We supply flow control valves to process and building-services plants, and customers ask for a small one that arrives complete and follows the control room's signal.
We need an actuated butterfly valve for DN32 lines, with its air drive, its positioner and a way to work it by hand.

1. It fits between EN 1092 DN32 PN16 flanges: four M16 bolts on a 100 mm circle, 33 mm face to face (EN 558 series 20). The pipe is bare, 42.4 mm outside.
2. It throttles and shuts off water or oil-free air up to 16 bar. Clear bore at least 30 mm.
3. A 4-20 mA signal sets the disc over 90 degrees, within 3% of travel. There is no other electric supply; the loop can spare 7 V.
4. Full stroke takes 3 s at most. If the signal fails while air remains, the valve shuts.
5. Plant air is 2 to 7 bar. Allow 9 Nm to move the disc. The drive must give half as much again at 2 bar, and no more than 45 Nm at 6 bar.
6. Both end positions adjust by 5 degrees either way.
7. Without air no automatic position is needed, but one person must move the disc fully within 15 s, with 30 N at most, and it must stay put.
8. It stays within 550 mm above the pipe's centreline and 250 mm to either side, and weighs under 12 kg.
9. It works from -20 to 70 C. The electrical part is IP66.
10. Drive joints follow ISO 5211 and the positioner's mounting VDI/VDE 3845, so that units can be exchanged. Air ports are G1/4, the cable entry M20 x 1.5.
11. We expect 3,000 a year, at a middle-market price.

The maker is a valve and machining shop with casting and sheet-metal suppliers. It hobs only spur and helical gears, and its chamfer mills cut no shallower than 30 degrees.

---

**What has to turn the disc**

The disc needs 9 Nm, so the drive must give 13.5 Nm at 2 bar. At 6 bar it may not pass 45 Nm. Pressure triples between the two, so 13.5 becomes 40.5 and the window is narrow. At 7 bar a jammed disc puts the full stall torque on the stem, which is the stem's load case on air.

I choose two opposed pistons with racks on one pinion. A single piston on the same pinion, with a tenth lost in friction, needs 13,500 / (0.9 x 10.5 x 0.2) = 7,140 mm2, a 95 mm bore, and its whole force pushes the pinion sideways. Two pistons turn it as a couple.

The pinion has 12 teeth of module 1.75, so its pitch radius is 10.5 mm and the stroke is 10.5 x pi/2 = 16.5 mm. With the same friction, two pistons need 67.4 mm of bore at 2 bar. I take 70 mm. That gives 3,848 mm2 x 0.2 x 2 x 10.5 = 16.2 Nm at 2 bar, 48.5 at 6 and 56.6 at 7, all before friction. The 6 bar figure is over the limit on paper, but a smaller bore would cost the margin at low air. So a self-relieving regulator for the supply line comes in the box, rated for -20 to 70 C and sealed at 5 bar. The stem is still sized for 7 bar, in case the regulator sticks open or is left out.

**The stack on the stem**

Valve, hand gearbox, actuator and positioner stand on one axis, so each drives the next directly. The positioner could hang beyond an end cap instead, but its 123 mm case and the 110 mm of junction box and gland would then reach 103 + 123 + 110 = 336 mm sideways. On top, the gland ends 208 mm from the axis.

The valve joins the gearbox on an F05 flange with a 9 mm square, and the gearbox joins the actuator on F07 with a 14 mm square. Two bolts on a diagonal hold each joint. If friction slips at F05, each M6 takes 56.6 / 0.05 = 1.13 kN in shear.

**Keeping 16 bar behind a rubber seat**

An EPDM seat lines the aluminium body and seals on the pipe flanges, so there are no loose gaskets and the water doesn't touch the casting. EPDM suits water and oil-free air. The seat is 35 mm wide in a 33 mm body, and the flanges squeeze the difference. The bore is 35 mm, and the disc's spherical edge presses 0.7 mm into the rubber. Two flats in the bore seal on the disc's hub. They stand 31 mm apart and are 2 x √(17.5² - 15.5²) = 16.2 mm wide for the 15 mm hub; in a 33 mm bore they would leave only 29 mm clear, 1 mm too little.

The disc is 316, 3.5 mm thick with a 15 mm hub. A strip standing 10.7 mm out from the hub sees 3 x 1.6 x 10.7² / 3.5² = 45 MPa.

The stem's 9 mm square is the tightest spot in the drive. At 7 bar stall the shear is 56,600 / (0.208 x 8.98³) = 376 MPa. The stem is therefore 420 stainless at 35 HRC, which yields at about 520 MPa in shear. A washer on the square's shoulder, under a circlip, stops the stem from blowing out.

**Moving it by hand**

A plain lever at 30 N would be 9 / 30 = 0.3 m long, past the side limit, and it wouldn't hold the disc. I use a worm and a sector of a 28-tooth wheel: a quarter turn takes seven turns of the handwheel. The lead angle is 4.8 degrees, below the friction angle of about 7, so the disc stays where it is left. At a friction of 0.12 the gear passes about 39%, and the 150 mm handwheel needs 9 / (28 x 0.39 x 0.075) = 11 N.

The valve's neck ends 110 mm above the pipe's axis to keep the handwheel off the bare pipe. The wheel's axis is 142 mm above the pipe's and 40 mm beside it, with √(142² + 40²) - 75 - 21 = 52 mm of room. A neck 20 mm shorter would leave 32 mm, where a hand can catch or burn.

On air the worm must be out of the way. Its shaft runs in an eccentric sleeve, and a 90 degree swing of the clutch lever moves the worm 5 mm away from the wheel. The teeth overlap by 4 mm, so 1 mm stays clear. A sprung pin locks the sleeve at both ends.

A throated wheel would need a worm hob. I give the wheel plain helical teeth, which the shop can hob, and induction harden them because they touch the worm over a small area.

Two M8 screws stop a cam on the pinion, 13 mm off its axis, at 56.6 / 0.013 = 4.4 kN at worst. The gearbox has its own pair, set 0.15 mm back at a 17.5 mm arm, so they take over half a degree later.

**From 4-20 mA to air**

A nozzle could feed the cylinders directly, but its 0.4 mm restrictor has less than a sixth of the area of a 1 mm orifice, and the stroke would take far more than 3 s. So the nozzle only works a diaphragm, which shifts a spool valve. The spool runs with 0.01 mm of play in a hardened liner, and its 3.2 mm lands cover the 2.5 mm ports by 0.35 mm each side. Two 1 mm output orifices keep the small cylinders from overshooting.

The signal drives a moving coil that presses a flapper toward the nozzle. A cam on the pinion's axis swings a lever by 9.3 degrees and stretches a spring that pulls the flapper back. At a 26 mm arm the stretch is 4.2 mm, or 0.70 N at 0.166 N/mm, which makes 18 N mm. The coil gives about 0.038 N a mA, so 16 mA at 29 mm makes 17.6 N mm. A slider on the lever trims the difference. Without current the nozzle opens and the spool goes to the side that shuts the valve. A capacitor across the coil damps the flapper.

The restrictor screws out for cleaning. Its nose O-ring is 6.5 mm across and enters a 6 mm bore, so the mouth opens to 6.8 mm at 20 degrees. The shop's chamfer mills can't cut that angle, so a small bull-nose mill circles it.

**Making it at 3,000 a year**

- The valve body, end caps, pistons and positioner housings are cast in metal dies, with draft and with stock where they are machined. Gear housing and cover are sand-cast iron.
- The actuator body is sawn from one aluminium extrusion, so the air passage to the end chambers comes with the section.
- The disc is investment cast, and its square is broached right through.
- Shafts, worm and coupling are turned, and wheel and pinion hobbed. Spool and liner are hardened and ground.
- Brackets, flapper, span lever and cam are cut from sheet and bent where needed. The handwheel is pressed.
- Bushes, seals, fittings, bearings, magnet, capacitor, regulator and screws are bought in standard sizes; the coil is wound to order.

**Putting it together**

The foot bush is pressed in before the seat folds into the body; then disc, neck bushes, O-ring and stem go in. In the gearbox the sleeve and wheel go in before the worm, whose shaft is pushed through from the front. In the actuator the stop cam is held through the open bore while the pinion comes up from below; turning the pinion then draws in both racks. The three units are bolted together shut. The positioner is built on the bench, set on the pinion's slot and calibrated.

**Check against the brief**

1. Flanges: met. 33 mm face to face once the flanges have squeezed the seat's 1 mm a side; the 74 mm body ring clears the M16 bolts by 5 mm.
2. Bore: met, 35 mm, and 31 mm, with 30 asked, between the two flats that seal on the disc's hub; the torque of a disc this large has to be tested. Tightness at 16 bar: to be tested.
3. Accuracy: to be tested. I estimate 1.2% dead band each way, 0.8 degrees of lost motion and 0.5% of curvature, about 2.6% together. At 70 C the neodymium magnet loses 50 x 0.11 = 5.5% of its force and the spring only 2%, so 3% is **missed** there, and at -20 C too, where the magnet gains 4.4% and the spring 1.6%; a samarium-cobalt magnet drifts like the spring but is about a tenth weaker, which widens the dead band, so magnet, coil and span spring must be worked out together. Loop voltage: met; 240 ohm rises to 287 at 70 C, or 5.7 V of the 7 V.
4. Stroke: estimated at 1.1 to 2.3 s before the regulator's loss, to be tested. It shuts without a signal: met by the layout.
5. Torque at 2 bar: 16.2 Nm before friction, about 14.5 with a tenth lost; to be tested, since seals may take a larger share at low pressure. Limit at 6 bar: met with the regulator in the supply line, 48.5 x 5 / 6 = 40.4 Nm before friction; the limit is reached only if it lets through 6 x 45 / 48.5 = 5.6 bar. Without it the drive gives 48.5 Nm. Its loss at 2 bar has to be tested.
6. End stops: met; 5 degrees takes at most about 1.5 mm of screw at the actuator and 1.9 mm at the gearbox, and 5 degrees past shut the racks still clear the pistons by 0.7 mm.
7. Hand operation: force met, about 11 N, or 17 N if the actuator's drag adds 5 Nm; friction at the worm's thrust washers may add 3 to 5 N, which makes 22 N of the 30 N. Seven turns in 15 s is 2.1 s a turn: to be tested. The worm holds the disc at a friction of 0.12; with grease and vibration, to be tested.
8. Size: met, 487 mm up of 550 and 208 mm sideways of 250. Mass: estimated at 9.7 kg of 12, to be weighed; the regulator in the supply line adds less than 0.5 kg.
9. Temperature: to be tested. IP66: **missed** as drawn, since the coil sits in the positioner's case, which breathes through an open silencer; a vent that keeps water jets out has to be chosen, then tested.
10. Joints and ports: met, with F05 and F07, M5 at 80 x 30 mm, G1/4 and M20 x 1.5. The bracket fits only the standard's 20 mm shaft height; a drive with a taller shaft needs longer legs on it, not drawn yet.
11. Price: not costed, which has to be done before release.

Weak spots, all still open:

- Flapper and span lever have no counterweights, so the stem must stand within about 10 degrees of upright. Please tell us whether your lines allow that; if not, both need counterweights.
- Slow hunting from stick-slip isn't ruled out; the first unit needs a bench trial.
- The operator must shut off and vent the air before engaging the worm. Moving teeth could kick the lever into a hand. The nameplate beside the lever, still blank in the model, has to say so, and to say to wait until the indicator rests, as the disc still swings shut while the cylinders empty. A plate doesn't hold the lever, so a lock is needed and is **missed**: a venting shut-off valve between regulator and positioner, whose handle blocks the lever while the air is on. Its place, bracket and handle have to be worked out.
- On a disc jammed in mid-travel, a pull of about 95 N on the handwheel brings the stem to yield. The worm's pin then sees 95 x 0.075 / 0.005 = 1.4 kN and holds 6.32 kN, so a weaker one that shears first has to be worked out.

The regulator, the samarium-cobalt magnet, the jet-proof vent, the shut-off valve and the weaker pin aren't in the model that follows. The regulator is a bought part that lies loose in the box. The other four hold up the model's release, since they touch your limits, the operator's hands or the stem.

design.py (build123d, millimetres) builds the pieces and their assembly, and ends with product, the parts list, where each made piece names the folder of its shop programs. Its other words: bodies: what moves as one, the first standing still; joins: how the copies of a body hold; joints: a tree, each at 0 in the pose drawn; after: joints that move first; holds_by: the pair that keeps a setting, or hand, or load; stops: copies that meet at the end of a range; couples: gears, screws, belts and cables; followers: pushed along until they touch; springs: their two ends; cables: drawn only; order: each copy with the way it comes from, and how far; show: about six seconds of the product at work; stands: false if it is held, hung or bolted down; mounted: what a wall, door or bench holds; yearly: how many are made in a year; spec: the ratings, loads, sizes and flows of such a product. Part 1 of 4:

FILE: design.py
"""DN32 wafer butterfly control valve with worm override, rack-and-pinion air actuator and electro-pneumatic positioner."""

from collections import namedtuple
from math import acos, atan, cos, degrees, pi, radians, sin, tan

from build123d import *


UP, DOWN, LEFT, RIGHT, FRONT, BACK = (0, 0, 1), (0, 0, -1), (-1, 0, 0), (1, 0, 0), (0, -1, 0), (0, 1, 0)
ON, UNDER = (Align.CENTER, Align.CENTER, Align.MIN), (Align.CENTER, Align.CENTER, Align.MAX)
CUT = Mode.SUBTRACT
PITCH = {3: 0.5, 4: 0.7, 5: 0.8, 6: 1, 8: 1.25}
G14, G14_PITCH, G18, G18_PITCH = 13.16, 1.337, 9.73, 0.907  # ISO 228 G1/4 air port and G1/8 vent
DRILL_POINT, LEAD_IN = 140, 30
PORT_SEAL = (14.2, 18, 1.5)  # DIN 7603 ring under each fitting
PLAY, SQUARE_PLAY = 0.04, 0.02  # come off every running shaft, and off the squares between disc and pinion
GLANDS = {2: (2.7, 1.7), 3: (3.8, 2.6)}  # cord: width and depth of the room for an O-ring that moves
TRAVEL = 90

# A group of like holes. way: the side that they open to; kind: drill, ream, tap, flat (milled, with a flat floor) or bevel (an O-ring's lead-in to a bore)
Holes = namedtuple("Holes", "kind d depth way places pitch", defaults=[0])


def tapped(d, depth, way, places, pitch=None):
    return Holes("tap", d, depth, way, places, pitch or PITCH[d])


def pilot(holes):
    """Diameter and depth of the drill that opens the holes."""
    if holes.kind == "tap":
        return round(holes.d - holes.pitch + 0.01, 1), holes.depth + 2 * holes.pitch
    return (round(holes.d - 0.2, 1), holes.depth + 1) if holes.kind == "ream" else (holes.d, holes.depth)


def ring_recess(shaft_d, place):
    """The counterbore at the top of a shaft's bore for a 2 mm O-ring, which a washer closes."""
    width, depth = GLANDS[2]
    return Holes("flat", shaft_d + 2 * depth, width, UP, [place])


def corners(x, y, z):
    return [(-x, -y, z), (x, y, z), (x, -y, z), (-x, y, z)]


def level(places, z):
    return [(p[0], p[1], z) for p in places]


def facing(way, *places):
    return Locations(*[Plane(p, z_dir=way).location for p in places])


# Valve, about the crossing of pipe and stem
VALVE_Z, FACE_TO_FACE = 52, 33  # EN 558 series 20
RING_D, RING_FACE_D, TONGUE_D, TONGUE_W, SEAT_D, SEAT_W = 74, 66, 46, 24, 56, 35
BORE_D, HUB_FLAT, SEAT_SQUEEZE = 35, 15.5, 0.7
EYE_CIRCLE, EYE_HOLE, EYE_D, EYE_T = 100, 17, 27, 7  # EN 1092 DN32 PN16: M16 bolts on 100
NECK_TOP, NECK_D, NECK_W, NECK_T, TOP_FLANGE, TOP_FLANGE_T = 110, 22, 17, 24, 47, 9  # high enough to keep the handwheel off the pipe
F05, F07 = 25 * cos(pi / 4), 35 * cos(pi / 4)  # ISO 5211 bolt circles of 50 and 70
STEM_D, STEM_FOOT_D, STEM_CORNERS, STEM_SQUARE = 12, 8, 11.4, 9  # ISO 5211 square 9, at the top and in the disc
STEM_FOOT, STEM_SHOULDER, STEM_TOP = -38, 105, 122
DISC_HUB_D, DISC_T = 15, 3.5
SOCKET_CORNER, STEM_HOLES = 0.9, ((1, STEM_D - 0.4), (-1, STEM_FOOT_D - 0.4))  # the chamfers in the disc's square and the seat's two holes
NECK_BUSH_L, STEM_WASHER = 15, (21, 2)
NECK_BUSHES, FOOT_BUSH = (26, STEM_SHOULDER - GLANDS[2][0] - NECK_BUSH_L), STEM_FOOT - 0.5  # pressed on to the ends of their bores, or flush with the O-ring's recess
NECK_RECESS_D, NECK_CLIP_Z, NECK_CLIP_D, NECK_CLIP_W = 22, 107.2, 23, 1.1  # DIN 472 22 x 1
VALVE_BOLTS = corners(F05, F05, NECK_TOP)
BOLT_LAND = NECK_D / 2 + 0.3
VALVE_HOLES = [
    Holes("drill", STEM_D + 0.5, NECK_TOP - 15, UP, [(0, 0, NECK_TOP)]),
    Holes("ream", STEM_D + 2, NECK_TOP - NECK_BUSHES[0], UP, [(0, 0, NECK_TOP)]),
    Holes("drill", STEM_FOOT_D + 2.5, 4.5, UP, [(0, 0, -19)]),
    Holes("ream", STEM_FOOT_D + 2, -19 - FOOT_BUSH, UP, [(0, 0, -19)]),
    Holes("flat", NECK_RECESS_D, NECK_TOP - STEM_SHOULDER, UP, [(0, 0, NECK_TOP)]),
    ring_recess(STEM_D, (0, 0, STEM_SHOULDER)),
    Holes("drill", 6.6, TOP_FLANGE_T + 1.5, UP, VALVE_BOLTS),
]

# Gearbox, about the middle of its face on the valve
GEAR_Z = VALVE_Z + NECK_TOP
CASE_LEFT, CASE_HALF, CASE_PAD, CASE_FLOOR, CASE_TOP, CASE_BACK, CASE_DRAFT = -41, 39, 5, 14, 48, 58, 1
LID_T, PEDESTAL_H, PEDESTAL_W, PEDESTAL_T, COLUMN_D, RIB_T = 10, 51, 65, 10, 38, 6
WORM_M, WHEEL_TEETH, WORM_PD, WHEEL_W, WORM_BACKLASH = 2, 28, 24, 16, 0.1
WORM_X, WORM_Z, THROW = (WORM_M * WHEEL_TEETH + WORM_PD) / 2, 32, 2.5
LEAD, LEAD_ANGLE = pi * WORM_M, degrees(atan(WORM_M / WORM_PD))
SLEEVE_X, SLEEVE_Z = WORM_X + THROW, WORM_Z - THROW
CASE_ROUND = SLEEVE_Z - CASE_PAD
CASE_RIGHT = SLEEVE_X + CASE_ROUND
SLEEVE_D, COLLAR_D, SLEEVE_FRONT, SLEEVE_STEP, SLEEVE_BACK, WINDOW_HALF = 30, 27, -54, -28, 49.9, 22
THRUST_T, END_CAP_T, SHAFT_SEAL = 1.5, 4, (14, 3)  # PTFE-faced washers on both ends of the worm and behind the sleeve; the rear cap; the worm shaft's lip seal
SLEEVE_CLIP_Y, SLEEVE_CLIP_D, SLEEVE_CLIP_W = SLEEVE_BACK + THRUST_T + 0.1, 31.4, 1.3  # DIN 472 30 x 1.2, which takes the worm's thrust
SLEEVE_RING_Y, WHEEL_RINGS = -34, (7, 53)
BRIDGE_AT, BRIDGE_ANGLE, CLUTCH_SWING = 11.5, -15, 90
LOCK_Y, LOCK_SEAT, LOCK_NOSE_D, LOCK_TRACK_R, LOCK_TRAVEL = 44, 66, 8, 12.2, 4
LEVER_Y, LEVER_ANGLE, LEVER_D, LEVER_L, LEVER_SEAT = -47, 73, 8, 39, 7
LEVER_OFFSET = 7.2  # the lever stands off the radius, so that its thread passes the worm shaft
WORM_HALF, THREAD_HALF, WORM_HUB_D, WORM_PIN_Y = WINDOW_HALF - THRUST_T - 0.1, 13.5, 18, -17
SHAFT_D, SHAFT_BACK, SHAFT_SQUARE = 10, 37, 8
WHEEL_JOURNAL_D, WHEEL_HUB_D, WHEEL_FOOT, WHEEL_SEAT, WHEEL_TOP = 30, 34, 2, 16, 57
GEAR_STOP_Y, GEAR_STOP_TIP, GEAR_STOP_SEAT = 17.5, 12.5, CASE_LEFT + 2
GEAR_STOP_GAP = 0.15  # the actuator's stops meet first; these take the handwheel's force half a degree later
COUPLING_D, COUPLING_FOOT, DRIVE_SQUARE, DRIVE_L, KEY_W, KEY_L, KEY_SINK = 18, 0.5, 14, 15, 6, 28, 3.5  # ISO 5211 square 14, DIN 6885 key
GEAR_H = CASE_TOP + PEDESTAL_H
LID_BOLTS = [(x, y) for x in (-33, 60.5) for y in (-31, 31)]
NAMEPLATE, NAMEPLATE_AT = (45, 23, 0.5), (-6.5, 30.5)
CASE_HOLES = [
    Holes("ream", WHEEL_JOURNAL_D, WHEEL_SEAT + 1, UP, [(0, 0, WHEEL_SEAT)]),
    tapped(6, 12, UP, level(LID_BOLTS, CASE_TOP)),
    tapped(6, 8.5, DOWN, level(VALVE_BOLTS, 0)),
    Holes("flat", 17, 2, LEFT, [(GEAR_STOP_SEAT - 2, y, WORM_Z) for y in (-GEAR_STOP_Y, GEAR_STOP_Y)]),
    tapped(8, 14.5, LEFT, [(GEAR_STOP_SEAT, y, WORM_Z) for y in (-GEAR_STOP_Y, GEAR_STOP_Y)]),
    Holes("ream", COLLAR_D, CASE_BACK + CASE_HALF + 1, BACK, [(SLEEVE_X, CASE_BACK, SLEEVE_Z)]),
    Holes("flat", SLEEVE_D, CASE_BACK - SLEEVE_STEP + 0.1, BACK, [(SLEEVE_X, CASE_BACK, SLEEVE_Z)]),
    Holes("flat", 16, 2, RIGHT, [(LOCK_SEAT + 2, LOCK_Y, SLEEVE_Z)]),
    tapped(LOCK_NOSE_D, 12, RIGHT, [(LOCK_SEAT, LOCK_Y, SLEEVE_Z)], 1),
    Holes("bevel", WHEEL_JOURNAL_D, 1, UP, [(0, 0, WHEEL_SEAT)]),
    Holes("bevel", COLLAR_D, 1, BACK, [(SLEEVE_X, SLEEVE_STEP - 0.1, SLEEVE_Z)]),
]
LID_HOLES = [
    Holes("drill", COUPLING_D + 4, PEDESTAL_H + 2, DOWN, [(0, 0, 0)]),
    Holes("flat", WHEEL_JOURNAL_D, LID_T, DOWN, [(0, 0, 0)]),
    Holes("drill", 6.6, LID_T + 1.5, DOWN, level(LID_BOLTS, 0)),
    Holes("drill", 9, PEDESTAL_T + 1.5, UP, corners(F07, F07, PEDESTAL_H)),
    Holes("bevel", WHEEL_JOURNAL_D, 1, DOWN, [(0, 0, 0)]),
]
PINION_RELIEF = Holes("flat", 35, 1.5, UP, [(0, 0, PEDESTAL_H)])  # keeps the cover clear of the pinion's collar
LEVER_WAY = Vector(cos(radians(LEVER_ANGLE)), 0, sin(radians(LEVER_ANGLE)))
LEVER_FOOT = LEVER_WAY * LEVER_SEAT + Vector(BACK).cross(LEVER_WAY) * LEVER_OFFSET + (0, LEVER_Y, 0)
SLEEVE_HOLES = [
    Holes("ream", SHAFT_D + 2, SHAFT_BACK + 1.5 - SLEEVE_FRONT, FRONT, [(-THROW, SLEEVE_FRONT, THROW)]),
    Holes("flat", *SHAFT_SEAL, FRONT, [(-THROW, SLEEVE_FRONT, THROW)]),
    Holes("drill", 4.5, LOCK_TRAVEL + 0.3, RIGHT, [(LOCK_TRACK_R, LOCK_Y, 0)]),
    Holes("drill", 4.5, LOCK_TRAVEL + 0.3, UP, [(0, LOCK_Y, LOCK_TRACK_R)]),
    Holes("flat", LEVER_D + 1, 6.5, tuple(LEVER_WAY), [tuple(LEVER_FOOT + LEVER_WAY * 6.5)]),
    tapped(5, 10.5, tuple(LEVER_WAY), [tuple(LEVER_FOOT)]),
]

# Handwheel, about the outer face of its middle
HUB_FACE, HANDWHEEL_D, HANDWHEEL_T, RIM_R, RIM_CROWN, RIM_SKIRT, WEB_FOOT, DISH = -122, 150, 1.5, 9, 15, 6, -4, 22
SPOKE_W, SPOKE_H, SPOKE_ANGLE, WINDOW_IN, WINDOW_OUT, WINDOW_CORNER = 20, 3.5, 22, 27, 55.5, 9
HUB_D, HUB_L, HUB_SPIGOT, HUB_SOCKET, HANDWHEEL_BORE = 24, 16, 15, SHAFT_SQUARE + 0.1, 15.2
SHAFT_FRONT, SHAFT_SHOULDER = HUB_FACE + 1, HUB_FACE + HANDWHEEL_T + HUB_L
SHAFT_HOLES = [tapped(5, 13, FRONT, [(0, SHAFT_FRONT, 0)]), Holes("drill", 3, SHAFT_D + 1, UP, [(0, WORM_PIN_Y, SHAFT_D / 2)])]
WORM_HOLES = [Holes("drill", 3, WORM_HUB_D + 1, UP, [(0, WORM_PIN_Y, WORM_HUB_D / 2)])]

# Actuator, about the middle of its bore
BARREL_HALF, BARREL_BOTTOM, BARREL_TOP, BARREL_R, BARREL_SIDE, PORT_PAD = 71, -52, 48, 43.5, 38, 56
ACTUATOR_Z = GEAR_Z + GEAR_H - BARREL_BOTTOM
CYLINDER_D = 70
BORE_RELIEFS = [Holes("flat", CYLINDER_D + 1.5, 8, way, [(way[0] * BARREL_HALF, 0, 0)]) for way in (LEFT, RIGHT)]  # the pistons' O-rings pass the air holes here untouched
CAP_T, DOME_R, DOME_H, DOME_CROWN, CAP_WALL, CAP_SCREW = 8, 38, 20, 4, 3, 31.5
CAP_GROOVE = (36.5, 39.2, 1.5)  # radii and depth for a 73 x 2 O-ring
PINION_M, PINION_TEETH, PINION_SHIFT, PINION_BACKLASH, RACK_W = 1.75, 12, 0.3, 0.15, 38
PINION_R = PINION_M * PINION_TEETH / 2
RACK_LINE, RACK_PITCH, STROKE = PINION_R + PINION_SHIFT * PINION_M, pi * PINION_M, PINION_R * radians(TRAVEL)
PINION_FOOT_D, PINION_COLLAR_D, PINION_HEAD_D, PINION_NECK_D = 28, 32, 14, 17.6
PINION_COLLAR_T, PINION_NECK, PINION_SOCKET, PINION_TOP = 2, -34, 15.5, BARREL_TOP + 20  # VDI/VDE 3845 shaft height 20
SLOT_W = 4  # VDI/VDE 3845 slot, 4 x 4
PINION_RING_Z, PINION_GUIDE_Z, PINION_SEAT, PINION_BUSH_L = -45.5, -42, BARREL_TOP - 0.8, 10  # the seat is spot-faced, to size from the collar's recess
PINION_CLIP_Z, PINION_CLIP_D = PINION_SEAT + 3.1, 13.4  # DIN 471 14 x 1, on a steel and an acetal washer
GUIDE_W, GUIDE_T = 4, 1.5  # acetal guide rings
STOP_CAM_Z, STOP_CAM_T, STOP_CAM_R, STOP_CAM_HUB, AIR_STOP_X, AIR_STOP_TIP = 21, 6, 20, 14, 13, 12
AIR_STOP_Z = STOP_CAM_Z + STOP_CAM_T / 2
PISTON_IN, PISTON_OUT, PISTON_D, PISTON_RING_X, PISTON_GUIDE_X = 26, 42, CYLINDER_D - 0.4, 37.5, 29
RACK_END, RACK_GAPS, RACK_BACK, RACK_RIB, SHOE_X, SHOE_L, SHOE_SEAT = -23.5, [k + 0.5 for k in range(-5, 2)], 16.5, 5, -8, 20, 31.8
PORT_X, PORT_Z, PASSAGE, PASSAGE_D = 12, -21, (36, -25), 5  # ports 24 apart as in VDI/VDE 3845, without its holes for a solenoid valve
PASSAGE_OUT = Vector(0, *PASSAGE).normalized()
BRACKET_SCREWS = corners(40, 15, BARREL_TOP)  # VDI/VDE 3845, M5 at 80 x 30
CAP_SCREWS = [(y, z) for y in (-CAP_SCREW, CAP_SCREW) for z in (-CAP_SCREW, CAP_SCREW)]
AIR_PORTS = [(x, PORT_PAD, PORT_Z) for x in (-PORT_X, PORT_X)]
AIR_STOPS = [(x, BARREL_SIDE, AIR_STOP_Z) for x in (-AIR_STOP_X, AIR_STOP_X)]
BARREL_HOLES = [
    *[tapped(6, 14, way, [(way[0] * BARREL_HALF, *p) for p in CAP_SCREWS]) for way in (LEFT, RIGHT)],
    Holes("flat", PINION_COLLAR_D + 0.5, PINION_COLLAR_T + 0.3, DOWN, [(0, 0, BARREL_BOTTOM)]),
    Holes("ream", PINION_FOOT_D, 23, DOWN, [(0, 0, BARREL_BOTTOM)]),
    Holes("ream", PINION_HEAD_D + 2, 17, DOWN, [(0, 0, CYLINDER_D / 2 - 2)]),
    Holes("flat", 25, BARREL_TOP - PINION_SEAT, UP, [(0, 0, BARREL_TOP)]),
    ring_recess(PINION_HEAD_D, (0, 0, PINION_SEAT)),
    tapped(8, 14, DOWN, corners(F07, F07, BARREL_BOTTOM)),
    tapped(5, 10.5, UP, BRACKET_SCREWS),
    tapped(G14, 9.5, BACK, AIR_PORTS, G14_PITCH),
    Holes("drill", 3, 17, BACK, [(PORT_X, PORT_PAD - 11, PORT_Z + 3.5)]),  # to the middle chamber, which opens the valve
    Holes("drill", 3, 10, BACK, [(-PORT_X, PORT_PAD - 11, PORT_Z - 3.5)]),  # to the end chambers, which shut it
    Holes("flat", 11, 1.1, BACK, AIR_STOPS),
    tapped(8, 20, BACK, AIR_STOPS),
    *[Holes("bevel", CYLINDER_D, 1, h.way, [(h.way[0] * (BARREL_HALF - h.depth), 0, 0)]) for h in BORE_RELIEFS],
    Holes("bevel", PINION_FOOT_D, 1.2, DOWN, [(0, 0, BARREL_BOTTOM + PINION_COLLAR_T + 0.3)]),
]
END_CHAMBER_HOLES = [Holes("drill", 3, 12.5, tuple((Vector(s, 0, 0) - PASSAGE_OUT).normalized()), [tuple(PASSAGE_OUT * CYLINDER_D / 2 + (s * 66, 0, 0))]) for s in (-1, 1)]
INDICATOR_D, INDICATOR_TOP_D, INDICATOR_H, INDICATOR_SKIRT, INDICATOR_WALL, POINTER_W, POINTER_H = 42, 26, 20, 13, 2, 6, 1

# Brackets, about the middle of the face that each is screwed on by
BRACKET_T, BRACKET_BEND, BRACKET_HALF, BRACKET_LEFT, BRACKET_RIGHT, BRACKET_H = 3, 3, 47.5, -81, 111, 61
LOWER_LEG, UPPER_LEG, LEG_SLOT_Y, LEG_SLOT, LEG_SCREW_Z, BRACKET_WINDOW_R = 45, 36, 36, (13, 41, 5.5), 35, 36
BRACKET_HOLE, FOOT_HOLE, LEG_CORNER, LEG_THREAD, LEG_COLLAR, LEG_PLAY = 5.5, 8.5, 3, 5, 2, 0.25
UPPER_LEFT, UPPER_RIGHT = BRACKET_LEFT + BRACKET_T + LEG_PLAY, BRACKET_RIGHT - BRACKET_T - LEG_PLAY
UPPER_WINDOWS = [(-17, 8, 19), (-3, -3, 15), (-20, -21, 13.5)]
BRACKET_Z = ACTUATOR_Z + BARREL_TOP
FEET = [(-1, 30), (88, -40), (-1, -30), (88, 40)]
UPPER_HOLES = [tapped(LEG_THREAD, BRACKET_T + LEG_COLLAR + 1, way, [(x, y, LEG_SCREW_Z - BRACKET_H) for y in (-LEG_SLOT_Y, LEG_SLOT_Y)]) for way, x in ((LEFT, UPPER_LEFT), (RIGHT, UPPER_RIGHT))]

# Positioner, about its shaft at the level of its feet
POSITIONER_Z = BRACKET_Z + BRACKET_H
BOX_X, BOX_L, BOX_W, BOX_CORNER, BOX_BOTTOM, BOX_FLOOR, BOX_BAND, BOX_TOP, BOX_WALL, BOX_DRAFT, BOX_EDGE = 36.5, 123, 120, 7, 26, 29, 62, 72, 3.5, 1.5, 6
BOX_SCREWS = [(BOX_X + x, y) for x, y, _ in corners(BOX_L / 2 - 6.5, BOX_W / 2 - 6.5, 0)]
NOTCHES, NOTCH_R = [(BOX_X + x, y) for x, y, _ in corners(BOX_L / 2 - 2, BOX_W / 2 - 2, 0)], 12
GAUGE_PADS, PLUG_L = [(BOX_X - BOX_L / 2 - 4, y, 48) for y in (-26, 26)], 8
FACET_Z, FACET_RIBS = 36, [(-19.5, y) for y in (-19, 19)]
RATING_PLATE, RATING_PLATE_AT = (69, 30, 0.5), (51.5, 0.9 - BOX_W / 2, 50)
GASKET_T, COVER_BAND, COVER_EAVES, COVER_H, COVER_WALL, COVER_HOLE = 1, 13, 33, 44, 2.5, 4.5
COVER_Z = BOX_TOP + 0.8 * GASKET_T
DECK, PIVOT_DECK, SHAFT_DECK, SHAFT_BOSS_FOOT, VENT = 39, 58, 60, 23, (20, -2, 21)  # ends of the bosses

# Pilot valve, about the middle of the spool's bore at the supply port
PILOT_X, PILOT_Y, PILOT_LEFT, PILOT_RIGHT, PILOT_W, PILOT_FOOT, PILOT_TOP, GALLERY_Z = 39, 28, -28, 46, 28, -14, 29, 14
SPOOL_D, SPOOL_NECK_D, SPOOL_LAND, SPOOL_TRAVEL, SPOOL_HEAD_D, SPOOL_HEAD_T, SPOOL_PLAY = 8, 5, 3.2, 3, 14, 2, 0.01

LINER_D, LINER_END, LINER_PORT, OUTPUT_X, EXHAUST_X, GUARD_X, NOZZLE_X, NOZZLE_L = 12, 34.5, 2.5, 22, 27.5, 31.5, -16, 9
CHAMBER_D, DIAPHRAGM_T, DIAPHRAGM_RIM, PILOT_CAP_TOP, PILOT_CAP_T = 20, 0.9, 1, 21, 4
PILOT_CAP_X, PILOT_CAP_SCREWS = PILOT_RIGHT + 0.8 * DIAPHRAGM_RIM, [(y, z) for y in (-10, 10) for z in (-10.5, 17.5)]
PILOT_PORTS, PILOT_SCREWS, GAUGE_TAPS = [(x, 0) for x in (-OUTPUT_X, 0, OUTPUT_X)], [(-11, 9.5), (11, -9.5)], [(-OUTPUT_X, -5), (OUTPUT_X, 5)]
SPOOL_SPRING = dict(wire=1.1, outer=11.5, active_coils=3, free_length=13, fitted_length=PILOT_RIGHT + SPOOL_TRAVEL / 2 - SPOOL_HEAD_T - LINER_END, ends="closed")  # centres the spool at 0.8 bar
NOSE_BORE, NOSE_STEP = 6, 17  # the bore that the restrictor's nose seals in, and the depth at which it starts
NOSE_MOUTH, NOSE_LEAD_IN, NOSE_BLEND = 6.8, 20, 1  # ISO 3601-2 lead-in for the nose's O-ring: diameter, angle and edge radius
NOSE_LEAD_L = (NOSE_MOUTH - NOSE_BORE) / 2 / tan(radians(NOSE_LEAD_IN))
OUTPUT_ORIFICE = (1, 9)  # diameter and depth; they throttle both outputs to suit the small actuator

BOX_RISERS, BOX_PILOT_SCREWS = ([(PILOT_X + x, PILOT_Y + y) for x, y in places] for places in (PILOT_PORTS, PILOT_SCREWS))
BOX_PORTS = [(x, 57, 19) for x, _ in BOX_RISERS]  # output that opens, supply, output that shuts
GAUGE_BOSSES, PLUG_BOSS_X, PLUG_BOSS_D = [(-15, y) for _, y, _ in GAUGE_PADS], -22, 12

# Force balance: the coil presses the flapper toward the nozzle, and the span spring draws it off
LINE_Z = DECK - PILOT_FOOT + GALLERY_Z  # level of nozzle, coil and spring
FLAPPER_PIVOT, SPAN_PIVOT, SPAN_SPRING_X, COIL_ARM, COIL_TRAVEL = (43, -4), (43, -21), -26, 29, 0.5
BEARING_BORE, BEARING_D, BEARING_W, SHIM_T = 3, 10, 4, 0.5  # 623 ball bearing on a DIN 988 shim, for both pivots and the roller
LINK_T, LINK_Z, LINK_H, ANGLE_T = 1.5, PIVOT_DECK + SHIM_T, 14, 2  # the two levers; the sheet of slider and magnet bracket
FLAPPER_FACE = PILOT_Y - PILOT_W / 2 - NOZZLE_L - FLAPPER_PIVOT[1]
FLAPPER_BACK = FLAPPER_PIVOT[1] + FLAPPER_FACE - LINK_T
PIVOT_D, PIVOT_EYE, LINK_HOLE, ANCHOR_OUT, ANCHOR_L = BEARING_D + 0.02, 7.5, 3.2, 11, 22
SLIDER_W, SLIDER_HEEL, SLIDER_FACE, SLIDER_SCREWS, SPAN_RANGE = 20, 4.5, -14.5, 13, 8
SPAN_FITTED = FLAPPER_BACK - COIL_TRAVEL - SPAN_PIVOT[1] - SLIDER_FACE - ANGLE_T - ANCHOR_OUT
SPAN_SPRING = dict(wire=0.5, outer=7, active_coils=12, free_length=SPAN_FITTED - 0.3, fitted_length=SPAN_FITTED, ends="hooks")  # 0.17 N/mm, wound open, without initial tension
MAGNET_D, MAGNET_BORE, MAGNET_T, POLE_D, POLE_T, YOKE_D, YOKE_BORE, YOKE_FLOOR = 25, 10, 5, 25.5, 6, 38, 32, 4  # 0.37 T in the gap
COIL_BORE, COIL_D, COIL_L, CARRIER_D, CARRIER_L, CARRIER_T = 26.3, 31.2, 7, 29, 5.5, 2  # 0.04 N a mA, even over the coil's travel
COIL_X, YOKE_L = FLAPPER_PIVOT[0] + COIL_ARM, YOKE_FLOOR + MAGNET_T + POLE_T
YOKE_BACK = FLAPPER_BACK - CARRIER_L - (COIL_L - POLE_T) / 2 - YOKE_L
MOTOR_SCREWS = [(COIL_X + x, YOKE_BACK - 11.5) for x in (-7, 7)]
CAM_R, SPAN_SWING, CAM_T, CAM_Z, CAM_FLATS = 11, 9.3, 2, SHAFT_DECK + 1.7, 5
ROLLER_AT = (-SPAN_PIVOT[0], -CAM_R - BEARING_D / 2 - SPAN_PIVOT[1])
FEEDBACK_D, FEEDBACK_CLIP_D, FEEDBACK_TOP, FEEDBACK_BUSH_L = 8, 7.6, CAM_Z + 11, 8
FEEDBACK_SHOULDER = ACTUATOR_Z + PINION_TOP + INDICATOR_WALL + 0.2 - POSITIONER_Z
TONGUE_T, TONGUE_CLIP_T, TONGUE_CLIP_W, TONGUE_CLIP_H, TONGUE_CLIP_BEND = 2.9, 0.25, 6.5, 5.9, 1
TONGUE_X, TONGUE_CLIP_Z = TONGUE_CLIP_T + (TONGUE_T - SLOT_W) / 2, FEEDBACK_SHOULDER - INDICATOR_WALL - SLOT_W - 0.1
FEEDBACK_TIP = TONGUE_CLIP_Z + TONGUE_CLIP_T + TONGUE_CLIP_BEND

# Junction box, about the positioner's shaft
POT_X, POT_Y, POT_D, POT_BORE, POT_FOOT, POT_TOP, POT_SEAT, POT_FLANGE_W, POT_FLANGE_T, POT_THREAD = 139, -28, 57, 48.5, 46, 95, 101, 49.5, 6.5, 50
GLAND_Z, GLAND_SEAT, GLAND_BOSS_D, WIRE_WAY_Z, POT_LID_H = 63, 180, 28, 53.5, 11
POT_GROOVE, POT_GROOVE_Z = (8.7, 10.9, 1.1), 58  # radii and depth for a 17.5 x 1.5 O-ring round the wires and the inner screw
POT_SCREWS = [(POT_Y - 12, 40.5), (POT_Y + 12, 40.5), (POT_Y, GLAND_Z)]
TERMINAL_Z, TERMINAL_SCREWS = POT_FOOT + 21, [(POT_X, POT_Y + y) for y in (-12, 12)]
TERMINAL_W, TERMINAL_HOLE_Y, TERMINAL_HOLE_Z, TERMINAL_HOLE_D = 14, 4, 5, 2.8  # the block's width, and the two holes for its wires
CAPACITOR_D, CAPACITOR_L, CAPACITOR_PITCH, CAPACITOR_WIRE, CAPACITOR_DROP, CAPACITOR_GRIP = 10, 20, 5, 0.6, 2, 4
BOX_HOLES = [
    tapped(4, BOX_TOP - BOX_BAND + 6, UP, level(BOX_SCREWS, BOX_TOP)),
    tapped(4, 8.5, UP, level([*BOX_PILOT_SCREWS, *MOTOR_SCREWS], DECK)),
    tapped(BEARING_BORE, 7, UP, level([FLAPPER_PIVOT, SPAN_PIVOT], PIVOT_DECK)),
    Holes("drill", 4, DECK - BOX_PORTS[0][2], UP, level(BOX_RISERS, DECK)),
    Holes("ream", FEEDBACK_D + 2, SHAFT_DECK - SHAFT_BOSS_FOOT + 1, UP, [(0, 0, SHAFT_DECK)]),
    ring_recess(FEEDBACK_D, (0, 0, SHAFT_DECK)),
    tapped(G18, BOX_FLOOR - VENT[2] + 2, DOWN, [VENT], G18_PITCH),
    tapped(8, 16, DOWN, level(FEET, 0)),
    Holes("flat", 20, 3, BACK, [(x, y + 3, z) for x, y, z in BOX_PORTS]),
    tapped(G14, 9.5, BACK, BOX_PORTS, G14_PITCH),
    tapped(8, PLUG_L + 1.5, LEFT, GAUGE_PADS, 1),
    Holes("drill", 7, PLUG_L + 5, LEFT, GAUGE_PADS),
    Holes("flat", 12, 1, UP, level(GAUGE_BOSSES, PIVOT_DECK + 1)),
    tapped(5, 6, UP, level(GAUGE_BOSSES, PIVOT_DECK)),
    Holes("drill", 2.5, PIVOT_DECK - GAUGE_PADS[0][2], UP, level(GAUGE_BOSSES, PIVOT_DECK)),
    tapped(5, 7, RIGHT, [(POT_SEAT, *p) for p in POT_SCREWS[:2]]),
    tapped(5, 9.5, RIGHT, [(POT_SEAT, *POT_SCREWS[2])]),
    Holes("drill", 7, 9, RIGHT, [(POT_SEAT, POT_Y, WIRE_WAY_Z)]),
]
COVER_HOLES = [Holes("drill", COVER_HOLE, COVER_BAND + 1, DOWN, level(BOX_SCREWS, 0))]
PILOT_HOLES = [
    Holes("drill", 3, -PILOT_FOOT, DOWN, level(PILOT_PORTS[1:2], PILOT_FOOT)),
    Holes("drill", *OUTPUT_ORIFICE, DOWN, level(PILOT_PORTS[::2], PILOT_FOOT)),
    Holes("flat", 8, 1.1, DOWN, level(PILOT_PORTS, PILOT_FOOT)),
    Holes("drill", 4.5, PILOT_TOP - PILOT_FOOT + 1, DOWN, level(PILOT_SCREWS, PILOT_FOOT)),
    Holes("ream", LINER_D, PILOT_RIGHT - PILOT_LEFT + 1, RIGHT, [(PILOT_RIGHT, 0, 0)]),
    Holes("flat", CHAMBER_D, SPOOL_HEAD_T + SPOOL_TRAVEL / 2, RIGHT, [(PILOT_RIGHT, 0, 0)]),
    tapped(3, 8.5, RIGHT, [(PILOT_RIGHT, *p) for p in PILOT_CAP_SCREWS]),
    # One exhaust and the vent behind the diaphragm blow at the back wall, the other exhaust out of the left end: none at the flapper
    Holes("drill", 3, PILOT_W / 2, BACK, [(x, PILOT_W / 2, 0) for x in (EXHAUST_X, LINER_END + 3.5)]),
    # The gallery joins restrictor, nozzle and diaphragm
    *[Holes("drill", 3.3, 38, way, [(x, 0, GALLERY_Z)]) for way, x in ((LEFT, PILOT_LEFT), (RIGHT, PILOT_RIGHT))],
    tapped(4, 6.5, LEFT, [(PILOT_LEFT, 0, GALLERY_Z)]),
    tapped(5, 10.5, FRONT, [(NOZZLE_X, -PILOT_W / 2, GALLERY_Z)]),
    Holes("drill", 2.5, PILOT_W / 2, FRONT, [(NOZZLE_X, -PILOT_W / 2, GALLERY_Z)]),
    # The restrictor's seat, and the take-offs for the two gauge ports
    Holes("flat", 11, 1.1, UP, [(0, 0, PILOT_TOP)]),
    tapped(8, 10.5, UP, [(0, 0, PILOT_TOP)], 1),
    Holes("drill", 7, NOSE_STEP, UP, [(0, 0, PILOT_TOP)]),
    Holes("ream", NOSE_BORE, PILOT_TOP - 4.5, UP, [(0, 0, PILOT_TOP)]),
    tapped(5, 6, UP, level(GAUGE_TAPS, PILOT_TOP)),
    Holes("drill", 2.5, PILOT_TOP - 2, UP, level(GAUGE_TAPS, PILOT_TOP)),
]
POT_HOLES = [
    Holes("drill", 5.5, POT_FLANGE_T + 2, LEFT, [(POT_SEAT, *p) for p in POT_SCREWS[:2]]),
    Holes("drill", 5.5, 12, LEFT, [(POT_SEAT, *POT_SCREWS[2])]),
    Holes("drill", 7, 17, LEFT, [(POT_SEAT, POT_Y, WIRE_WAY_Z)]),
    tapped(20, 24, RIGHT, [(GLAND_SEAT, POT_Y, GLAND_Z)], 1.5),
    Holes("flat", 10, 16 - POT_FLANGE_T, RIGHT, [(POT_SEAT + 16, *POT_SCREWS[2])]),
    Holes("flat", 9.5, 1, RIGHT, [(POT_SEAT + POT_FLANGE_T + 1, *p) for p in POT_SCREWS[:2]]),
    tapped(3, 6, UP, level(TERMINAL_SCREWS, TERMINAL_Z)),
]


# Features that several pieces share


def drill(groups):
    tools = []
    for holes in groups:
        r, (d, depth) = holes.d / 2, pilot(holes)
        step = [(d / 2, -holes.depth), (d / 2, -depth)] if d < holes.d else []
        tip = 0 if holes.kind in ("flat", "bevel") else d / 2 / tan(radians(DRILL_POINT / 2))
        mouth = [(r + holes.depth * tan(radians(LEAD_IN)), z) for z in (2, 0)] if holes.kind == "bevel" else [(r, 2)]
        tool = turned([(0, 2), *mouth, (r, -holes.depth), *step, (0, -depth - tip)])
        tools += [Plane(p, z_dir=holes.way).location * tool for p in holes.places]
    add(tools, mode=CUT)


def rounded(points):
    """A flat outline through (x, y) or (x, y, corner radius)."""
    with BuildSketch(mode=Mode.PRIVATE) as flat:
        Polygon(*[p[:2] for p in points], align=None)
        for x, y, radius in (p for p in points if len(p) == 3):
            fillet(flat.vertices().sort_by_distance((x, y, 0))[0], radius)
    return flat.sketch


def turned(points, axis=Axis.Z):
    """A round body from its outline of (radius, place along the axis)."""
    with BuildPart(mode=Mode.PRIVATE) as body:
        with BuildSketch(Plane((0, 0, 0), x_dir=UP if axis == Axis.X else RIGHT, z_dir=Vector(UP if axis == Axis.X else RIGHT).cross(axis.direction))):
            add(rounded(points))
        revolve(axis=axis)
    return body.part


def groove(d, depth, start, width):
    """The corners of a square groove in a turned outline."""
    return [(d / 2, start), (d / 2 - depth, start), (d / 2 - depth, start + width), (d / 2, start + width)]


def ring_groove(d, bore, middle, cord=2):
    """The corners of the groove for an O-ring that runs in a bore."""
    width, depth = GLANDS[cord]
    return groove(d, depth - (bore - d) / 2, middle - width / 2, width)


def boss(d, height, draft=2, blend=0):
    """A drafted round boss that stands on z = 0 and is d across at its top, with a fillet at its foot."""
    r = d / 2 + height * tan(radians(draft))
    foot = [(0, -0.5), (r + blend, -0.5), (r + blend, 0), (r, 0, blend)] if blend else [(0, 0), (r, 0)]
    return turned([*foot, (d / 2, height), (0, height)])


def flats(across, start, end, count=4, axis=Axis.Z, shift=0):
    """Mills 2 or 4 flats on a shaft."""
    with BuildPart(mode=Mode.PRIVATE) as waste:
        with BuildSketch(Plane(axis.direction * start, x_dir=RIGHT, z_dir=axis.direction)):
            Rectangle(40, 40)
            with Locations((shift, 0)):
                Rectangle(across, across if count == 4 else 40, mode=CUT)
        extrude(amount=end - start)
    add(waste.part, mode=CUT)


def spur(module, teeth, shift, backlash):
    """An involute gear's outline, with a gap on +x."""
    r, alpha = module * teeth / 2, radians(20)
    base, tip, root = r * cos(alpha), r + module * (1 + shift), r - module * (1.25 - shift)
    half = lambda at: (pi / 2 - 2 * shift * tan(alpha) + backlash / module) / teeth - tan(alpha) + alpha + tan(acos(base / at)) - acos(base / at)
    start = max(base, root) + 0.01
    flank = [(at, half(at)) for at in (start + (tip - start) * (k / 5) ** 1.5 for k in range(6))]
    with BuildSketch(mode=Mode.PRIVATE) as gap:
        with BuildLine():
            sides = [Spline([(at * cos(a), s * at * sin(a)) for at, a in flank]) for s in (1, -1)]
            Polyline(sides[0] @ 1, (tip + 1, (sides[0] @ 1).Y), (tip + 1, (sides[1] @ 1).Y), sides[1] @ 1)
            Polyline(sides[0] @ 0, (root, 0.7 * (sides[0] @ 0).Y), (root, 0.7 * (sides[1] @ 0).Y), sides[1] @ 0)
        make_face()
    with BuildSketch(mode=Mode.PRIVATE) as gear:
        Circle(tip)
        with PolarLocations(0, teeth):
            add(gap.sketch, mode=CUT)
    return gear.sketch


def quadrant(flank, hub, reach):
    """A hub with a sector toward +x -y, whose two flanks meet the stop screws a quarter turn apart."""
    with BuildSketch(mode=Mode.PRIVATE) as sector:
        Polygon((-flank, 0), (-flank, -2 * reach), (2 * reach, -2 * reach), (2 * reach, flank), (0, flank), align=None)
        Circle(reach, mode=Mode.INTERSECT)
        Circle(hub)
        fillet([v for v in sector.vertices() if abs(Vector(v).length - hub) < 0.01 and flank - 0.01 < max(-v.X, v.Y) < flank + 0.01], 8.5)
    return sector.sketch


def angle_section(heel, leg, height, t):
    """The section of a bent angle, from its flat's edge at y = heel to a flange whose outer face is at y = leg."""
    inner = leg - t * (1 if leg > heel else -1)
    return rounded([(heel, 0), (leg, 0, 2 * t), (leg, height), (inner, height), (inner, t, t), (heel, t)])


# Valve


def valve_casting():
    face = FACE_TO_FACE / 2
    with BuildPart() as body:
        with BuildSketch(Plane.XZ):  # neck and bottom boss
            Polygon((-NECK_W / 2, -VALVE_Z), (NECK_W / 2, -VALVE_Z), (NECK_W / 2, NECK_TOP - 2), (-NECK_W / 2, NECK_TOP - 2), align=None)
        extrude(amount=-10, taper=2)
        for width, low, high, proud in ((NECK_W - 2, 30, NECK_TOP - 4, 11.3), (NECK_T, 42, NECK_TOP - 20, 12.5)):  # raised pads of the neck
            with BuildSketch(Plane.XZ):
                add(rounded([(-width / 2, low, 1.5), (width / 2, low, 1.5), (width / 2, high, 1.5), (-width / 2, high, 1.5)]))
            extrude(amount=-proud, taper=2)
        add(turned([(0, 0.5 - VALVE_Z), (9.8, 0.5 - VALVE_Z, 1), (9.8, 0), (NECK_D / 2, 0), (NECK_D / 2, NECK_TOP - 3), (0, NECK_TOP - 3)]))
        for angle in (45, 135):  # the locating eyes
            with BuildSketch(Plane.XZ):
                with Locations(Rot(Z=angle) * Pos(EYE_CIRCLE / 2 - 10, 0)):
                    SlotCenterToCenter(20, EYE_D)
            extrude(amount=-EYE_T / 2, taper=3)
        with BuildSketch(Plane.XY.offset(42.5)):  # the stem's tube shows between the pads
            SlotOverall(NECK_T + 3, 15)
        extrude(amount=NECK_TOP - 63)
        with BuildSketch(Plane.XZ):  # the web between the eyes
            add(rounded([(-25, 28), (25, 28), (25, 44), (17, 39, 5), (9, 42), (-9, 42), (-17, 39, 5), (-25, 44)]))
        extrude(amount=-EYE_T / 2, taper=3)
        with BuildSketch(Plane.XZ.offset(-EYE_T / 2)):  # the eyes' slots run in to the ring
            for angle in (45, 135):
                with Locations(Rot(Z=angle) * Pos(EYE_CIRCLE / 2 - 8, 0)):
                    SlotCenterToCenter(16, EYE_HOLE + 0.3)
        extrude(amount=EYE_T, taper=2, mode=CUT)
        add(turned([(0, face), (RING_FACE_D / 2, face, 1), (RING_FACE_D / 2 + 0.4, 10.5, 2), (RING_D / 2 - 0.4, 8, 2), (RING_D / 2, 0), (0, 0)], Axis.Y))
        with BuildSketch(Plane.XZ):
            with Locations((0, NECK_TOP - TOP_FLANGE_T - 0.8)):  # with stock above and below
                Rectangle(TOP_FLANGE, TOP_FLANGE_T + 2.4, align=(Align.CENTER, Align.MIN))
        extrude(amount=-TOP_FLANGE / 2, taper=1.5)
        fillet(body.edges().filter_by(Axis.Z, tolerance=3).group_by(Axis.Y)[-1], 5)
        split(bisect_by=Plane.XZ, keep=Keep.BOTTOM)
        mirror(about=Plane.XZ)
    return body.part


def make_valve_body():
    face = FACE_TO_FACE / 2
    with BuildPart() as body:
        add(valve_casting())
        split(bisect_by=Plane.XY.offset(NECK_TOP), keep=Keep.BOTTOM)
        half = [(SEAT_D / 2, face), (SEAT_D / 2, TONGUE_W / 2), (TONGUE_D / 2, TONGUE_W / 2)]
        add(turned([(0, face), *half, *[(r, -y) for r, y in half[::-1]], (0, -face)], Axis.Y), mode=CUT)
        with Locations(*[(s * (BOLT_LAND + 10), 0, NECK_TOP - TOP_FLANGE_T) for s in (-1, 1)]):  # milled lands for the bolt heads
            Box(20, TOP_FLANGE + 2, 2, align=UNDER, mode=CUT)
        drill(VALVE_HOLES)
        with Locations((0, 0, NECK_CLIP_Z)):
            Cylinder(NECK_CLIP_D / 2, NECK_CLIP_W, align=ON, mode=CUT)
    return body.part


def make_seat():
    face = SEAT_W / 2
    half = [(BORE_D / 2, 12), (BORE_D / 2 + 3.5, face - 0.8, 1), (22, face - 0.8), (22.6, face, 0.6), (24, face, 0.6), (24.6, face - 0.6), (25.2, face, 0.6), (SEAT_D / 2, face, 1), (SEAT_D / 2, TONGUE_W / 2), (TONGUE_D / 2, TONGUE_W / 2)]
    with BuildPart() as seat:
        add(turned(half + [(p[0], -p[1], *p[2:]) for p in half[::-1]], Axis.Y))
        for s, d in STEM_HOLES:
            with BuildSketch(Plane.YZ):  # the flats that seal on the disc's hub
                Polygon((-8.5, s * HUB_FLAT), (8.5, s * HUB_FLAT), (12, s * (BORE_D / 2 + 0.5)), (-12, s * (BORE_D / 2 + 0.5)), align=None)
            extrude(amount=9, both=True)
            with facing((0, 0, s), (0, 0, 0)):
                Cylinder(d / 2, SEAT_D, align=ON, mode=CUT)
    return seat.part


def disc_casting(stock=0):
    r, flat = BORE_D / 2 + SEAT_SQUEEZE + stock, HUB_FLAT + SEAT_SQUEEZE + stock
    with BuildPart() as disc:
        Sphere(r)
        Box(2 * r, DISC_T, 2 * flat, mode=Mode.INTERSECT)
        half = [(DISC_HUB_D / 2, flat, 0.5), (DISC_HUB_D / 2, flat - stock - 2, 0.5), (DISC_HUB_D / 2 - 0.4, flat - stock - 3)]
        add(turned([(0, flat), *half, *[(p[0], -p[1], *p[2:]) for p in half[::-1]], (0, -flat)]))
    return disc.part


def disc_socket():
    with BuildSketch(mode=Mode.PRIVATE) as socket:
        Rectangle(STEM_SQUARE, STEM_SQUARE)
        chamfer(socket.vertices(), SOCKET_CORNER)
    return socket.sketch


def make_disc():
    with BuildPart() as disc:
        add(disc_casting())
        extrude(disc_socket(), BORE_D, both=True, mode=CUT)
    return disc.part


STEM_DRIVE = (-HUB_FLAT + 1, HUB_FLAT + SEAT_SQUEEZE)
STEM_OUTLINE = [(STEM_FOOT_D / 2 - 0.8, STEM_FOOT), ((STEM_FOOT_D - PLAY) / 2, STEM_FOOT + 1.5), ((STEM_FOOT_D - PLAY) / 2, STEM_DRIVE[0]), (STEM_CORNERS / 2, STEM_DRIVE[0] + 1.5), (STEM_CORNERS / 2, STEM_DRIVE[1]),
                ((STEM_D - PLAY) / 2, STEM_DRIVE[1] + 1), ((STEM_D - PLAY) / 2, STEM_TOP - 0.8), (STEM_D / 2 - 0.8, STEM_TOP)]


def make_stem():
    """Hardened and tempered, so that its squares bear the actuator's stall torque."""
    with BuildPart() as stem:
        add(turned([(0, STEM_FOOT), *STEM_OUTLINE, (0, STEM_TOP)]))
        flats(STEM_SQUARE - SQUARE_PLAY, *STEM_DRIVE)
        flats(STEM_SQUARE - SQUARE_PLAY, STEM_SHOULDER, STEM_TOP)
    return stem.part


def make_stem_washer():
    """Lies on the square's shoulder under the circlip, against blow-out, and closes the O-ring's recess."""
    with BuildPart() as washer:
        with BuildSketch():
            Circle(STEM_WASHER[0] / 2)
            RectangleRounded(STEM_SQUARE + 0.3, STEM_SQUARE + 0.3, 1, mode=CUT)
        extrude(amount=STEM_WASHER[1])
    return washer.part


# Gearbox


def case_outline():
    return rounded([(CASE_LEFT, -CASE_HALF, 7), (CASE_RIGHT, -CASE_HALF, 3), (CASE_RIGHT, CASE_BACK, 3), (22, CASE_BACK, 5), (14, CASE_HALF, 5), (CASE_LEFT, CASE_HALF, 7)])

def case_casting(stock=0):
    half = [(-29, -24, 3), (-22, -24, 3), (-22, -33.5, 3), (17, -33.5, 4), (24, -26, 3), (CASE_RIGHT - 5, -26, 3)]
    with BuildPart() as case:
        for outline, low, draft, radius, mode in ((case_outline(), CASE_PAD, CASE_DRAFT, CASE_ROUND - 0.3, Mode.ADD), (rounded(half + [(x, -y, r) for x, y, r in half[::-1]]), CASE_FLOOR, 1.2, 18, CUT)):
            with BuildPart(mode=mode) as shape:
                with BuildSketch(Plane.XY.offset(CASE_TOP)):
                    add(outline)
                extrude(amount=low - CASE_TOP, taper=draft)
                fillet(shape.faces().sort_by(Axis.Z)[0].edges(), 2 if mode == CUT else 1)
                with BuildSketch(Plane.XZ):  # the underside follows the worm's sleeve
                    Polygon((SLEEVE_X, low), (CASE_RIGHT, low), (CASE_RIGHT, low + radius), (SLEEVE_X, low + radius), align=None)
                    with Locations((SLEEVE_X, low + radius)):
                        Circle(radius, mode=CUT)
                    with Locations((SLEEVE_X + radius, low + radius)):
                        Polygon((0, 0), (2, 0), (2, 20), (0.6, 20), align=None)
                extrude(amount=CASE_BACK + 1, both=True, mode=CUT)
        with facing(DOWN, (0, 0, CASE_PAD)):
            add(boss(2 * CASE_HALF - 3, CASE_PAD + stock, 5))
        with Locations((0, 0, CASE_FLOOR)):
            add(boss(WHEEL_HUB_D + 4, WHEEL_SEAT - CASE_FLOOR + stock, 5, 2))
        if stock:
            extrude(case.faces().sort_by(Axis.Z)[-1], stock, taper=-CASE_DRAFT)
    return case.part


def make_gear_housing():
    with BuildPart() as case:
        add(case_casting())
        drill(CASE_HOLES)
        with facing(BACK, (SLEEVE_X, SLEEVE_CLIP_Y, SLEEVE_Z)):
            Cylinder(SLEEVE_CLIP_D / 2, SLEEVE_CLIP_W, align=ON, mode=CUT)
    return case.part


def lid_casting():
    under = PEDESTAL_H - PEDESTAL_T
    with BuildPart() as lid:
        with BuildSketch():
            add(case_outline())
        extrude(amount=LID_T, taper=CASE_DRAFT)
        r = COLUMN_D / 2
        add(turned([(0, 1), (r + 4, 1), (r + 4, LID_T), (r, LID_T, 3), (r, under, 3), (r + 4, under), (r + 4, under + 1), (0, under + 1)]))
        for plane, foot in ((Plane.XZ, (CASE_LEFT + 1.5, 49)), (Plane.YZ, (1 - CASE_HALF, CASE_HALF - 1))):
            with BuildSketch(plane):
                Polygon((foot[0], LID_T), (foot[1], LID_T), (PEDESTAL_W / 2 - 0.2, under), (0.2 - PEDESTAL_W / 2, under), align=None)
            extrude(amount=RIB_T / 2, both=True)
        with BuildSketch(Plane.XY.offset(under)):
            RectangleRounded(PEDESTAL_W, PEDESTAL_W, 7)
        extrude(amount=PEDESTAL_T, taper=CASE_DRAFT)
    return lid.part


def make_gear_cover():
    with BuildPart() as lid:
        add(lid_casting())
        drill([*LID_HOLES, PINION_RELIEF])
    return lid.part


WHEEL_R, WHEEL_FIT = WORM_M * (WHEEL_TEETH + 2) / 2, WHEEL_JOURNAL_D - 2 * PLAY
WHEEL_OUTLINE = [
    (WHEEL_FIT / 2 - 0.6, WHEEL_FOOT), (WHEEL_FIT / 2, WHEEL_FOOT + 0.6), *ring_groove(WHEEL_FIT, WHEEL_JOURNAL_D, WHEEL_RINGS[0]), (WHEEL_FIT / 2, WHEEL_SEAT), (WHEEL_HUB_D / 2, WHEEL_SEAT),
    (WHEEL_HUB_D / 2, WORM_Z - WHEEL_W / 2), (WHEEL_R, WORM_Z - WHEEL_W / 2), (WHEEL_R, WORM_Z + WHEEL_W / 2), (WHEEL_HUB_D / 2, WORM_Z + WHEEL_W / 2), (WHEEL_HUB_D / 2, CASE_TOP - 0.2),
    (WHEEL_FIT / 2, CASE_TOP - 0.2), *ring_groove(WHEEL_FIT, WHEEL_JOURNAL_D, WHEEL_RINGS[1]), (WHEEL_FIT / 2, WHEEL_TOP - 0.6), (WHEEL_FIT / 2 - 0.6, WHEEL_TOP)]
KEYWAY_TO = COUPLING_D / 2 + 2.8


def make_worm_wheel():
    twist = degrees(WHEEL_W * tan(radians(LEAD_ANGLE)) / (WORM_M * WHEEL_TEETH / 2))
    with BuildPart() as wheel:
        teeth = Solid.extrude_linear_with_rotation(spur(WORM_M, WHEEL_TEETH, 0, WORM_BACKLASH).face(), (0, 0, 0), (0, 0, WHEEL_W), twist)
        add(Pos(Z=WORM_Z - WHEEL_W / 2) * Rot(Z=-twist / 2) * teeth)
        with BuildSketch():
            add(quadrant(GEAR_STOP_TIP, WHEEL_HUB_D / 2, WHEEL_R + 1))
        extrude(amount=CASE_TOP, mode=Mode.INTERSECT)
        add(turned([(0, WHEEL_FOOT), *[p for p in WHEEL_OUTLINE if p[0] < WHEEL_R], (0, WHEEL_TOP)]))
        Hole(COUPLING_D / 2)
        Box(KEYWAY_TO, KEY_W, 2 * WHEEL_TOP, align=(Align.MIN, Align.CENTER, Align.CENTER), mode=CUT)
    return wheel.part


COUPLING_SHOULDER = GEAR_H - 1
COUPLING_TOP, COUPLING_SOCKET = COUPLING_SHOULDER + DRIVE_L, STEM_TOP - NECK_TOP - COUPLING_FOOT  # the socket's corners rest on the stem
COUPLING_OUTLINE = [(COUPLING_D / 2 - 0.6, COUPLING_FOOT), ((COUPLING_D - PLAY) / 2, COUPLING_FOOT + 0.6), ((COUPLING_D - PLAY) / 2, COUPLING_TOP - 1), (COUPLING_D / 2 - 1, COUPLING_TOP)]
COUPLING_SQUARE = DRIVE_SQUARE - SQUARE_PLAY - 0.02  # with room for the pinion's nickel
COUPLING_HOLES = [Holes("drill", STEM_SQUARE, COUPLING_SOCKET + 4, DOWN, [(0, 0, COUPLING_FOOT)])]


def make_coupling():
    with BuildPart() as coupling:
        add(turned([(0, COUPLING_FOOT), *COUPLING_OUTLINE, (0, COUPLING_TOP)]))
        flats(COUPLING_SQUARE, COUPLING_SHOULDER, COUPLING_TOP)
        drill(COUPLING_HOLES)
        Box(STEM_SQUARE, STEM_SQUARE, COUPLING_FOOT + COUPLING_SOCKET, align=ON, mode=CUT)
        with BuildSketch(Plane.YZ.offset(COUPLING_D / 2 - KEY_SINK)):
            with Locations((0, WORM_Z)):
                SlotOverall(KEY_L, KEY_W, rotation=90)
        extrude(amount=KEY_W, mode=CUT)
    return coupling.part


SLEEVE_OUTLINE = [(COLLAR_D / 2 - 0.8, SLEEVE_FRONT), (COLLAR_D / 2 - PLAY, SLEEVE_FRONT + 0.8), *ring_groove(COLLAR_D - 2 * PLAY, COLLAR_D, SLEEVE_RING_Y), (COLLAR_D / 2 - PLAY, SLEEVE_STEP),
                  (SLEEVE_D / 2 - PLAY, SLEEVE_STEP), (SLEEVE_D / 2 - PLAY, SLEEVE_BACK - 0.3), (SLEEVE_D / 2 - 0.3, SLEEVE_BACK)]
LOCK_TRACK_Y = LOCK_Y - LOCK_NOSE_D / 2 - 0.6


def lock_track():
    """The quarter turn of rebate in which the index plunger's nose stops the sleeve."""
    end = -LOCK_NOSE_D / 2
    with BuildSketch(mode=Mode.PRIVATE) as track:
        Polygon((end, end), (SLEEVE_D, end), (SLEEVE_D, SLEEVE_D), (end, SLEEVE_D), align=None)
        Circle(LOCK_TRACK_R, mode=CUT)
        fillet([v for v in track.vertices() if Vector(v).length < SLEEVE_D / 2 and min(v.X, v.Y) < 0], 1.7)
    return track.sketch
